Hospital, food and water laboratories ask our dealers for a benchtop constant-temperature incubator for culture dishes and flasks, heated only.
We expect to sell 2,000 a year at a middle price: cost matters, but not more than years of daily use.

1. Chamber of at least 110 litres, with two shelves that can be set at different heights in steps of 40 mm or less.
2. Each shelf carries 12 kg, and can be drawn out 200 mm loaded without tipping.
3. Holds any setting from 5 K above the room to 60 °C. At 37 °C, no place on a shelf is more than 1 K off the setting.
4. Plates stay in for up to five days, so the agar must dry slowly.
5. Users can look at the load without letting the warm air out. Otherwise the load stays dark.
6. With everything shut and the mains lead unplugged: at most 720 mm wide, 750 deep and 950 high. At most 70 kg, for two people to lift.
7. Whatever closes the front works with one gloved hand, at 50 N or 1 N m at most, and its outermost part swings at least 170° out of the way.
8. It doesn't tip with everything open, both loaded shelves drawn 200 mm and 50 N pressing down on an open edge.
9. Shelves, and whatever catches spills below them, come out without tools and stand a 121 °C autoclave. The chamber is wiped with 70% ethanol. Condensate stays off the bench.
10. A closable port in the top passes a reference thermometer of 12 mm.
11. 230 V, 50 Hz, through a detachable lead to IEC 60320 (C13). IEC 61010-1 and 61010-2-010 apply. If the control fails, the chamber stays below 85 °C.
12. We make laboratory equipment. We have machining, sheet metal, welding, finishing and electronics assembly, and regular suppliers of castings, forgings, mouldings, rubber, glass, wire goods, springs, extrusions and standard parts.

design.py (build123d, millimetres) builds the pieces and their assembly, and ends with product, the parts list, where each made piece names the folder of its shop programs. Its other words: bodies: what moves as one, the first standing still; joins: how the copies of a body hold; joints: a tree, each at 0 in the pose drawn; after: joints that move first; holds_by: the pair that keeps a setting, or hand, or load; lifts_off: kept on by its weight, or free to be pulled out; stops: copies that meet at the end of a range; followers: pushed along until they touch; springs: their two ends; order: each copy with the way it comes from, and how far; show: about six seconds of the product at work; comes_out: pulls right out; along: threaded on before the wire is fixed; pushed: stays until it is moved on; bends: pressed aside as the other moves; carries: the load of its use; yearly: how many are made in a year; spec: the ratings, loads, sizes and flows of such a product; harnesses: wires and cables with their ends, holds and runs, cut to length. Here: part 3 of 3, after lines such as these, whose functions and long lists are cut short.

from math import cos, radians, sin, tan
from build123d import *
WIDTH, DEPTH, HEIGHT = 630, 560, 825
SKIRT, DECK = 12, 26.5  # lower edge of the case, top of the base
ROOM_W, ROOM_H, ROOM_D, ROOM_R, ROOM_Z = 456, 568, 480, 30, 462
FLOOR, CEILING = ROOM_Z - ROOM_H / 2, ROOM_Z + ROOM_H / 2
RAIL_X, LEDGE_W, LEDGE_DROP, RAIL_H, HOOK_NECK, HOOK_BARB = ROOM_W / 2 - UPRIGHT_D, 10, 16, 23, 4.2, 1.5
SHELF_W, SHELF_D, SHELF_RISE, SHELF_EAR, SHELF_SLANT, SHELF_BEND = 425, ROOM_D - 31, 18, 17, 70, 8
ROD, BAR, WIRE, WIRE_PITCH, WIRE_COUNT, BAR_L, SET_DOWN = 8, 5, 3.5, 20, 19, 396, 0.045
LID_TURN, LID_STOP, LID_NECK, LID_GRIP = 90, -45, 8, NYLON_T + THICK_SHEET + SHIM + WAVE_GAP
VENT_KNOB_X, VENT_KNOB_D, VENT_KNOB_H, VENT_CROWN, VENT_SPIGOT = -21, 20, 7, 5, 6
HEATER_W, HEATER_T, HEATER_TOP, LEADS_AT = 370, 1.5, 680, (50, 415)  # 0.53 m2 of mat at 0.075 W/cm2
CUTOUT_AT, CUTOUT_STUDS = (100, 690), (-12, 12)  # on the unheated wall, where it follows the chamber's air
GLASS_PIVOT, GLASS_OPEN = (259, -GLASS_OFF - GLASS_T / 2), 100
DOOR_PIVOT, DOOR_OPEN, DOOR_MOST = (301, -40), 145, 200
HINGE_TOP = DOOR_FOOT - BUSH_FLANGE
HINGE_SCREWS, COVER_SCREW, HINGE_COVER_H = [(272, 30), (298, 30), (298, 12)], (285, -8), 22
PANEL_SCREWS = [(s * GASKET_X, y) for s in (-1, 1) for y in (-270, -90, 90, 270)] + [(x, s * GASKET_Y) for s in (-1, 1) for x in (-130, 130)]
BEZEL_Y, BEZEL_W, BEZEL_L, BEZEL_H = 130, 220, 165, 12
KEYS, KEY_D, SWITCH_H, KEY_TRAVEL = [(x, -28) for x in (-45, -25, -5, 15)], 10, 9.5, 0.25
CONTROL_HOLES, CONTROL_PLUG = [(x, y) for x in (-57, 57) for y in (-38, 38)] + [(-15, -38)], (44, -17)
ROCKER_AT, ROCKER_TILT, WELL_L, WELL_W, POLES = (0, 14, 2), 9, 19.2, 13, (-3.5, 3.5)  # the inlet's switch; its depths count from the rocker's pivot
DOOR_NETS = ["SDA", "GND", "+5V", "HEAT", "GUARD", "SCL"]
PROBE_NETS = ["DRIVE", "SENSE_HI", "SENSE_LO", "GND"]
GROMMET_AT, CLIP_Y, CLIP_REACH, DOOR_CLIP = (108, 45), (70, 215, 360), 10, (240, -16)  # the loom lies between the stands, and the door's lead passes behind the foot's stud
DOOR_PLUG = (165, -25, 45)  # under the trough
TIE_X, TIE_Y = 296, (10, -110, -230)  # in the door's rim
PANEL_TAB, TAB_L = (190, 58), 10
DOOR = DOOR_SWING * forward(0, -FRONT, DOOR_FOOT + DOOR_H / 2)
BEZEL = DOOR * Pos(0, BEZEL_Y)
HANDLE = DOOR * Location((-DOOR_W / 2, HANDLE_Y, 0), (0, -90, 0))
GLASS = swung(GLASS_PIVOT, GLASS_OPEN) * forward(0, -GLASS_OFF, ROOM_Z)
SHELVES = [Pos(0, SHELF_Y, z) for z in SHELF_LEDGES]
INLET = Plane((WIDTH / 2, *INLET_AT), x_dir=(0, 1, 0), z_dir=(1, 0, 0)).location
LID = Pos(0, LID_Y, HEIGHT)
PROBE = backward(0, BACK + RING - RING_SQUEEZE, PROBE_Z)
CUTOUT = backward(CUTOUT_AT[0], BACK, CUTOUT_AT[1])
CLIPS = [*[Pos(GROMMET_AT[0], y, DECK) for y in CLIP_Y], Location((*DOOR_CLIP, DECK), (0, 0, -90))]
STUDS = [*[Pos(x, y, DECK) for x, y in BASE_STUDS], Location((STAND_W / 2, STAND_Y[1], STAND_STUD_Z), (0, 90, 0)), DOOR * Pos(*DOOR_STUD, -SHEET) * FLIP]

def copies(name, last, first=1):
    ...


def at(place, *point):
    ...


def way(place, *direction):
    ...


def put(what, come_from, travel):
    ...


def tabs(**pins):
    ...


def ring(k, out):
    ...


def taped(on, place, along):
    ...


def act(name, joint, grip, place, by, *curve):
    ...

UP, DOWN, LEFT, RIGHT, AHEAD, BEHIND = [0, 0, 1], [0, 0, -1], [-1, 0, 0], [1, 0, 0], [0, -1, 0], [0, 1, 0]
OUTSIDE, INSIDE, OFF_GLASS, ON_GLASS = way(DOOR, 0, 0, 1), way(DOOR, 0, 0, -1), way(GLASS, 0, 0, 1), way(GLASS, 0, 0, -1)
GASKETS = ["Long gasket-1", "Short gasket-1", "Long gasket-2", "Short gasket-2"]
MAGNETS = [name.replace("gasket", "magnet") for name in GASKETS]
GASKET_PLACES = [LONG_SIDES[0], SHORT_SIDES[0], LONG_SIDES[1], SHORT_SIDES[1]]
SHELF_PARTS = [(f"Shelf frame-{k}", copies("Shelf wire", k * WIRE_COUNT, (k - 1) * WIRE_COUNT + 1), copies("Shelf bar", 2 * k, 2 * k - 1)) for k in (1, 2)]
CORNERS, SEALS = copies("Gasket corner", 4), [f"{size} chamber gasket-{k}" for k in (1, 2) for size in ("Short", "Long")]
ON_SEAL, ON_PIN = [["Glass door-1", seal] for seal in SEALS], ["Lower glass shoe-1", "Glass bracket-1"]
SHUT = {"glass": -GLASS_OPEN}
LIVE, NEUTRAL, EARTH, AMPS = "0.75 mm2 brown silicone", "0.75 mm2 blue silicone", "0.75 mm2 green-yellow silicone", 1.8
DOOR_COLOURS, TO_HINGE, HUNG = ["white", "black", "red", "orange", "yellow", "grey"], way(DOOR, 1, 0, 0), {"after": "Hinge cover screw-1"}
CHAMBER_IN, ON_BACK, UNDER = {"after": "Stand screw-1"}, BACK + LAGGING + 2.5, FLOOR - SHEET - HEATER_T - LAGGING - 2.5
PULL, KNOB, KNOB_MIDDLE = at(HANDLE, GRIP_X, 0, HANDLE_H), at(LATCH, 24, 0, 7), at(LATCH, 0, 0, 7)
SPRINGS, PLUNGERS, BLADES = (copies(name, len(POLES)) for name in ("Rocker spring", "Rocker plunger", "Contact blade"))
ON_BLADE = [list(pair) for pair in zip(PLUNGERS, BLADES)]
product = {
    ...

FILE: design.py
    "spec": {
        "size": [None, None, HEIGHT + HINGE_COVER_H], "grams": 62500, "volts": 230, "watts": 400, "hot": {"Heater-1": 90},
        "wetted": ["Liner-1", "Liner back-1", "Upright-1", "Upright screw-1", "Rail-1", "Shelf stop-1", "Floor plate-1", "Floor tray-1", "Shelf frame-1", "Shelf wire-1", "Shelf bar-1", "Probe-1", "Probe nut-1", "Sealing ring-1", "Vent tube-1", "Vent sleeve-1",
                   "Glass door-1", "Latch hub-1", "Latch pad-1", *SEALS[:2], CORNERS[0], "Trough-1", "Trough screw-1"],
        "meets": ["water", "ethanol"], "range_c": [5, 65],
        "loads": [{"joint": "latch", "newton_metres": 1}],
        "acts": [
            act("switch on", "mains", "Rocker-1", at(INLET, 6, 14, 5.7), [*SPRINGS, *ON_BLADE], (0, 0), (0.5, 5), (6.5, 4.5), (9, 0), (11.5, -1), (17.5, -2), (2 * ROCKER_TILT, 1)),
            act("key press", "key 1", "Key-1", at(BEZEL, *KEYS[0], BEZEL_H + 1), ["the bought switch's dome", "the film over the key"], (0, 0), (0.15, 3.1), (0.2, 2), (KEY_TRAVEL, 4)),
            act("door", "door", "Handle-1", PULL, [*MAGNETS, ["Bush-1", "Lower hinge-1"]], (-DOOR_OPEN, 0), (0.1 - DOOR_OPEN, 28), (1 - DOOR_OPEN, 3), (5 - DOOR_OPEN, 0.3), (0, 0.3)),
            act("unlatch the glass", "latch", "Latch knob-1", KNOB_MIDDLE, ["Wave washer-2", ["Latch knob-1", "Keeper-1"]], (90, 340), (76, 340), (74, 250), (60, 110), (0, 110)),  # N mm
            act("swing the glass open", "glass", "Latch knob-1", KNOB, [*ON_SEAL, ON_PIN], (-GLASS_OPEN, -25), (0.1 - GLASS_OPEN, -7), (1 - GLASS_OPEN, 0.3), (0, 0.3)),
            act("draw a shelf", "upper shelf", "Shelf frame-2", at(SHELVES[1], 10, -SHELF_D / 2, ROD / 2 - SHELF_RISE), [["Shelf frame-2", "Rail-5"], ["Shelf frame-2", "Rail-6"]], (0, 4), (5, 3.3), (200, 3.3)),
            act("shut the glass", "glass", "Latch knob-1", KNOB, [*ON_SEAL, ON_PIN], (0, 0.3), (1 - GLASS_OPEN, 0.3), (0.1 - GLASS_OPEN, 7), (-GLASS_OPEN, 25)),
            act("latch the glass", "latch", "Latch knob-1", KNOB_MIDDLE, ["Wave washer-2", ["Latch knob-1", "Keeper-1"]], (0, 110), (60, 110), (74, 430), (76, 340), (90, 340)),  # N mm
            act("shut the door", "door", "Handle-1", PULL, [*MAGNETS, ["Bush-1", "Lower hinge-1"]], (0, 0.3), (5 - DOOR_OPEN, 0.3), (0.3 - DOOR_OPEN, -15), (-DOOR_OPEN, 0)),
            act("set the vent", "vent", "Vent knob-1", at(LID, VENT_KNOB_X, 0, LID_GRIP + 3), ["Wave washer-1", ["Vent lid-1", "Nylon washer-1"]], (0, 3.5), (5, 3), (LID_TURN, 3)),
        ],
    },
    "harnesses": [
        {"name": "Switch links", "after": "Small nut-3", "ends": {"socket": tabs(L="L", N="N"), "switch": tabs(L="L in", N="N in")},
         "runs": [["socket", 55, at(INLET, 0, -2, -64), "switch"]], "wires": [["L", "socket.L", "switch.L", LIVE, AMPS], ["N", "socket.N", "switch.N", NEUTRAL, AMPS]]},
        {"name": "Mains", **CHAMBER_IN, "ends": {"switch": tabs(L="L out", N="N out"), "board": {"board": "Power board-1", "ref": "J1"}},
         "runs": [["switch", 150, [190, 530, 100], "board"]], "wires": [["L", "switch.L", "board.1", LIVE, AMPS], ["N", "switch.N", "board.2", NEUTRAL, AMPS]]},
        {"name": "Earth", **CHAMBER_IN, "ends": {"socket": tabs(PE="PE"), "base": ring(1, LEFT), "liner": ring(3, DOWN),
                                                 "panel": {"on": "Earth tab-1", "by": "spade 6.3", "at": [PANEL_TAB[0], DEPTH - TAB_L, PANEL_TAB[1]], "out": AHEAD}},
         "runs": [["socket", 105, [215, 515, 50], "base"], ["base", 125, [215, 480, 50], "liner"], ["liner", 145, [220, 475, 65], [190, 500, 95], "panel"]],
         "wires": [["PE", "socket.PE", "base.1", EARTH], ["PE", "base.1", "liner.1", EARTH], ["PE", "liner.1", "panel.1", EARTH]]},
        {"name": "Heating", **CHAMBER_IN,
         "ends": {"board": {"board": "Power board-1", "ref": "J2"},
                  "cutout": {"on": "Cut-out-1", "by": "spade 6.3", "at": at(CUTOUT, 0, 0, 20), "out": BEHIND, "row": LEFT, "pitch": 12},
                  "mat": {"on": "Heater-1", "by": "lead", "at": [LEADS_AT[0] + 12, LEADS_AT[1], FLOOR - 6], "out": DOWN}},
         "holds": {"fork": {"at": [90, 540, 110], "along": UP}, "under": taped("Floor insulation-1", [LEADS_AT[0] + 12, 465, UNDER], BEHIND),
                   **{f"tape {k}": taped("Back insulation-1", [CUTOUT_AT[0], ON_BACK, 30 + 145 * k], UP) for k in range(1, 5)}},
         "runs": [["board", 50, "fork"], ["mat", 105, "under", 100, [85, 520, 95], "fork"], ["fork", 70, "tape 1", 148, "tape 2", 148, "tape 3", 148, "tape 4", 95, "cutout"]],
         "wires": [["HEATER", "board.1", "cutout.1", LIVE, AMPS], ["ELEMENT", "cutout.2", "mat.1", LIVE, AMPS], ["N", "mat.2", "board.2", NEUTRAL, AMPS]]},
        {"name": "Wall sensor", **CHAMBER_IN,
         "ends": {"mat": {"on": "Heater-1", "by": "lead", "at": [LEADS_AT[0] - 12, LEADS_AT[1], FLOOR - 6], "out": DOWN}, "board": {"board": "Power board-1", "ref": "J5"}},
         "holds": {"under": taped("Floor insulation-1", [LEADS_AT[0] - 12, 450, UNDER], BEHIND)},
         "runs": [["mat", 80, "under", 105, "board"]], "wires": [[net, f"mat.{k}", f"board.{k}", "AWG24 white PTFE", 0.001] for k, net in enumerate(("WALL", "GND"), 1)]},
        {"name": "Probe lead", **CHAMBER_IN,
         "ends": {"probe": {"on": "Probe-1", "by": "lead", "at": at(PROBE, 0, 0, 45), "out": BEHIND}, "board": {"board": "Power board-1", "ref": "J4"}},
         "holds": {f"tape {k}": taped("Back insulation-1", [0, ON_BACK, 770 - 125 * k], DOWN) for k in range(1, 6)},
         "runs": [["probe", 95, "tape 1", 127, "tape 2", 127, "tape 3", 127, "tape 4", 127, "tape 5", 140, [15, 520, 105], "board"]],
         "wires": [[net, f"probe.{k}", f"board.{k}", f"AWG24 {'red' if k < 3 else 'white'} PTFE", 0.001] for k, net in enumerate(PROBE_NETS, 1)]},
        {"name": "Base loom", "after": "Cable clip-1",
         "ends": {"power": {"board": "Power board-1", "ref": "J3"}, "door": {"by": "PicoBlade 6", "at": list(DOOR_PLUG), "out": LEFT, "row": UP, "mates": "Door.cabinet", **HUNG}},
         "holds": {f"clip {k}": {"by": f"Cable clip-{k}", "at": at(CLIPS[k - 1], 0, 0, 3.2), "along": BEHIND} for k in (1, 2, 3)},
         "runs": [{"via": ["door", 145, [GROMMET_AT[0], -6, GROMMET_AT[1]], [GROMMET_AT[0], 8, GROMMET_AT[1]], "clip 1", 147, "clip 2", 147, "clip 3", 140, [GROMMET_AT[0], 455, 62], "power"], "cover": "braid"}],
         "wires": [[net, f"door.{k}", f"power.{k}", f"AWG26 {colour} flex", 0.1] for k, (net, colour) in enumerate(zip(DOOR_NETS, DOOR_COLOURS), 1)]},
        {"name": "Door", "after": "Control screw-1",  # plug and earth ring pass the hinge pin, so the door comes off with its lead
         "ends": {"control": {"board": "Control board-1", "ref": "J1"}, "skin": ring(4, DOWN),
                  "cabinet": {"by": "PicoBlade 6", "at": list(DOOR_PLUG), "out": RIGHT, "row": UP, "mates": "Base loom.door", **HUNG}, "base": {**ring(2, RIGHT), **HUNG}},
         "holds": {"slot": taped("Door skin-1", at(DOOR, 130, 60, -3.5), TO_HINGE), "bend": taped("Door skin-1", at(DOOR, 255, 60, -3.5), TO_HINGE),
                   **{f"tie {k}": {"tie": f"Tie mount-{k}", "at": at(DOOR, TIE_X, y, -8), "along": DOWN} for k, y in enumerate(TIE_Y, 1)},
                   "clip": {"by": "Cable clip-4", "at": at(CLIPS[3], 0, 0, 3.2), "along": LEFT, "after": "Cable clip-4"}},
         "runs": [["control", 120, "slot"], ["skin", 75, "slot"], {"via": ["slot", 128, "bend", 75, "tie 1", 122, "tie 2", 122, "tie 3"], "cover": "ties"},
                  {"via": ["tie 3", 247, [*DOOR_PIVOT, HINGE_TOP + 25], [*DOOR_PIVOT, HINGE_TOP - 12], [285, DOOR_CLIP[1], DECK + 8], "clip"], "cover": "braid"},
                  ["clip", 70, "base"], ["clip", 80, "cabinet"]],
         "wires": [*[[net, f"control.{k}", f"cabinet.{k}", f"AWG26 {colour} flex", 0.1] for k, (net, colour) in enumerate(zip(DOOR_NETS, DOOR_COLOURS), 1)], ["PE", "skin.1", "base.1", EARTH]]},
    ],
    "order": [
        {"group": "base", "steps": [{"put": ["Base-1"]}, put([*copies("Weld nut", 4), "Earth stud-1", "Earth stud-2"], UP, 20), put([*copies("Base rib", 2), *copies("Standoff", 4)], DOWN, 20)]},
        {"group": "roof", "steps": [{"put": ["Roof-1"]}, put(["Backing plate-1", "Pivot block-1"], DOWN, 30), put("Stop pin-1", UP, 10)]},
        {"group": "lower hinge", "steps": [{"put": ["Lower hinge-1"]}, put("Hinge pin-1", UP, 20)]},
        {"put": ["Case-1"]}, put([*copies("Clinch nut", 10), "Hinge post-1"], BEHIND, 600), put("@base", DOWN, 60), put("@roof", UP, 30), {"put": ["@lower hinge"], "path": [[0, 0, 10], [0, -80, 0]]}, put("Plinth-1", AHEAD, 80),  # then the case is coated
        put(copies("Foot", 4), DOWN, 40), put("Cable sleeve-1", UP, 25), put("Grommet-1", AHEAD, 10),
        put(["Inlet-1", "Rocker-1", *SPRINGS, *PLUNGERS, *BLADES], RIGHT, 50), put(copies("Inlet screw", 2), RIGHT, 20), put(copies("Small nut", 4, 3), LEFT, 40),
        put("Power board-1", UP, 40), put(copies("Board screw", 4), UP, 20), *[{"put": copies(name, 3), "path": [[0, 0, 60], [0, DEPTH, 0]]} for name in ("Cable clip", "Clip screw")],
        {"group": "chamber", "steps": [
            {"put": ["Liner-1"]}, put(copies("Weld bush", 8), AHEAD, ROOM_D), put(copies("Stand", 4), DOWN, 20), put("Earth stud-3", RIGHT, 40), put("Vent tube-1", UP, 10),
            put("Liner back-1", BEHIND, 20), put(copies("Cut-out stud", 2), BEHIND, 20),
            put("Sealing ring-1", BEHIND, 10), put(["Probe-1", "Cut-out-1"], BEHIND, 120), put("Probe nut-1", AHEAD, 500), put(copies("Small nut", 2), BEHIND, 30),
            put("Heater-1", DOWN, 670), put("Top insulation-1", UP, 60), put("Floor insulation-1", DOWN, 160),
            put("Side insulation-1", LEFT, 30), put("Side insulation-2", RIGHT, 30), put("Back insulation-1", BEHIND, 60)]},
        {"put": ["@chamber"], "path": [[0, 8, 0], [0, 0, 1], [0, 600, 0]]}, put(copies("Stand screw", 4), DOWN, 30),
        {"group": "chamber gasket", "steps": [{"put": SEALS}, put(CORNERS, AHEAD, 20)]}, put("@chamber gasket", AHEAD, 30),
        {"group": "vent", "steps": [{"put": ["Vent lid-1"]}, put("Vent knob-1", UP, 10)]},
        put(["Vent sleeve-1", "Nylon washer-1"], UP, 40), put("@vent", UP, 10), put("Wave washer-1", UP, 10), put("Shim-1", UP, 10), put("Lid screw-1", UP, 25),
        put(["Keeper-1", "Glass rest-1", "Glass bracket-1"], AHEAD, 40), put([*copies("Keeper screw", 2), *copies("Frame screw", 2), *copies("Frame screw", 6, 5)], AHEAD, 40),
        {"group": "glass door", "steps": [
            {"put": ["Glass door-1"]}, put(copies("Glass sleeve", 4), OFF_GLASS, 10), put([*copies("Shoe pad", 2), "Slip disc-1"], OFF_GLASS, 10), put([*copies("Shoe pad", 4, 3), "Latch pad-1"], ON_GLASS, 10),
            put(["Glass shoe-1", "Lower glass shoe-1"], way(GLASS, 1, 0, 0), 30), put(copies("Shoe screw", 4), OFF_GLASS, 30), put([*copies("Shoe nut", 4), "Latch hub-1"], ON_GLASS, 30),
            *[put(name, OFF_GLASS, 30) for name in ("Latch knob-1", "Shim-2", "Wave washer-2", "Latch washer-1", "Latch screw-1")]]},
        {"put": ["@glass door"], "path": [[0, 0, 25], [0, -60, 0]]}, {"put": ["Glass bracket-2"], "path": [[0, 0, 25], [0, -40, 0]]}, put(copies("Frame screw", 4, 3), AHEAD, 40),
        {"group": "gasket", "steps": [step for gasket, magnet, place in zip(GASKETS, MAGNETS, GASKET_PLACES) for step in (
            {"group": gasket, "steps": [{"put": [gasket]}, put(magnet, way(place, 1, 0, 0), 720)]}, put("@" + gasket, INSIDE, 30))]},
        {"group": "control", "steps": [{"put": ["Control board-1"]}, put([*copies("Switch", 4), *copies("Switch button", 4)], OUTSIDE, 20), put(copies("Key", 4), OUTSIDE, 20)]},
        {"group": "lower cap", "steps": [{"put": ["Lower cap-1"]}, put("Bush plate-1", UP, 30)]},
        {"group": "upper cap", "steps": [{"put": ["Upper cap-1"]}, put("Bush plate-2", DOWN, 30)]},
        {"group": "outer door", "steps": [
            {"put": ["Door skin-1"]}, put("Earth stud-4", INSIDE, 70), put("@lower cap", DOWN, 40), put("@upper cap", UP, 40),  # then the door is coated
            {"put": copies("Tie mount", 3), "path": [way(DOOR, 0, 0, -5), way(DOOR, -40, 0, 0), way(DOOR, 0, 0, -70)]},
            put(["Bush-1", "Stop screw-1"], DOWN, 20), put("Bush-2", UP, 20), put("Handle-1", way(HANDLE, 0, 0, 1), 50), put(copies("Handle screw", 2), way(HANDLE, 0, 0, -1), 40),
            put("Bezel-1", OUTSIDE, 20), put("Display window-1", OUTSIDE, 10), put("Overlay-1", OUTSIDE, 10), put(copies("Bezel screw", 4), INSIDE, 70), put("@control", INSIDE, 80), put(copies("Control screw", len(CONTROL_HOLES)), INSIDE, 70),
            put("Door insulation-1", INSIDE, 70), put("Door liner-1", INSIDE, 40), put(copies("Rivet nut", 4), INSIDE, 20),
            put(copies("Liner screw", len(PANEL_SCREWS)), INSIDE, 20), put("@gasket", INSIDE, 20)]},  # the screws are drawn tight once the gasket's foot is tucked in
        {"put": ["@outer door"], "path": [[0, 0, 25], [80, 0, 0]]},
        {"group": "upper hinge", "steps": [{"put": ["Upper hinge-1"]}, put("Hinge pin-2", DOWN, 20)]},
        put("@upper hinge", UP, 30), put(copies("Hinge screw", 3), UP, 20), put("Hinge cover-1", UP, 30), put("Hinge cover screw-1", UP, 30),
        *[put(f"{name}-{k}", way(stud, 0, 0, 1), 70) for k, stud in enumerate(STUDS, 1) for name in ("Lock washer", "Earth nut")],
        put("Cable clip-4", UP, 20), put("Clip screw-4", UP, 20),
        {"group": "trough", "steps": [{"put": ["Trough-1"]}, put("Trough end-1", LEFT, 10), put("Trough end-2", RIGHT, 10)]},
        {"put": ["@trough"], "path": [[0, -3, 0], [0, 0, 50], [-10, 0, 0], [0, -80, 0]]}, {"put": copies("Trough screw", 2), "path": [[0, -30, 0], [0, 0, 30], [0, -60, 0]]},
        put("Inner cover-1", INSIDE, 40), put(copies("Cover screw", 4), INSIDE, 30),
        {"group": "rear", "steps": [{"put": ["Rear panel-1"]}, put("Earth tab-1", AHEAD, 20)]}, {"put": ["@rear"], "path": [[0, 0, -8], [0, 30, 0]]}, put(copies("Rear screw", 8), BEHIND, 20),
        *[{"put": copies(name, side * n, side * n - n + 1), "path": [[inward, 0, 0], [0, -ROOM_D, 0]]} for side, inward in ((1, 20), (2, -20)) for name, n in (("Upright", 2), ("Upright screw", 4))],
        *[{"put": [f"Rail-{k}"], "path": [[0, 0, HOOK_BARB + 0.2], [20 if k % 2 else -20, 0, 0], [0, -ROOM_D, 0]]} for k in range(1, 7)],
        {"put": ["Floor tray-1"], "path": [[0, 0, 3], [0, -520, 0]]},
        {"put": ["Floor plate-1"], "path": [[0, 0, 1], [0, -500, 0]]},
        *[step for frame, wires, bars in SHELF_PARTS for step in (
            {"group": frame, "steps": [{"put": [frame]}, put(wires, DOWN, 20), put(bars, DOWN, 20)]}, put("@" + frame, AHEAD, 500))],
        {"put": copies("Shelf stop", 2), "path": [[0, 0, 20], [25, 0, 0], [0, -ROOM_D, 0]]},
    ],
    "show": [
        {"move": {"upper shelf": 200}, "seconds": 0.7}, {"move": {"upper shelf": 0}, "seconds": 0.7}, {"move": SHUT, "seconds": 1.2}, {"move": {"latch": 90}, "seconds": 0.6},
        {"move": {"door": -DOOR_OPEN}, "seconds": 1.5}, {"move": {"mains": 2 * ROCKER_TILT}, "seconds": 0.2}, {"light": True, "seconds": 0.8}, {"move": {"key 1": KEY_TRAVEL}, "seconds": 0.2}, {"move": {"key 1": 0}, "seconds": 0.2},
    ],
}
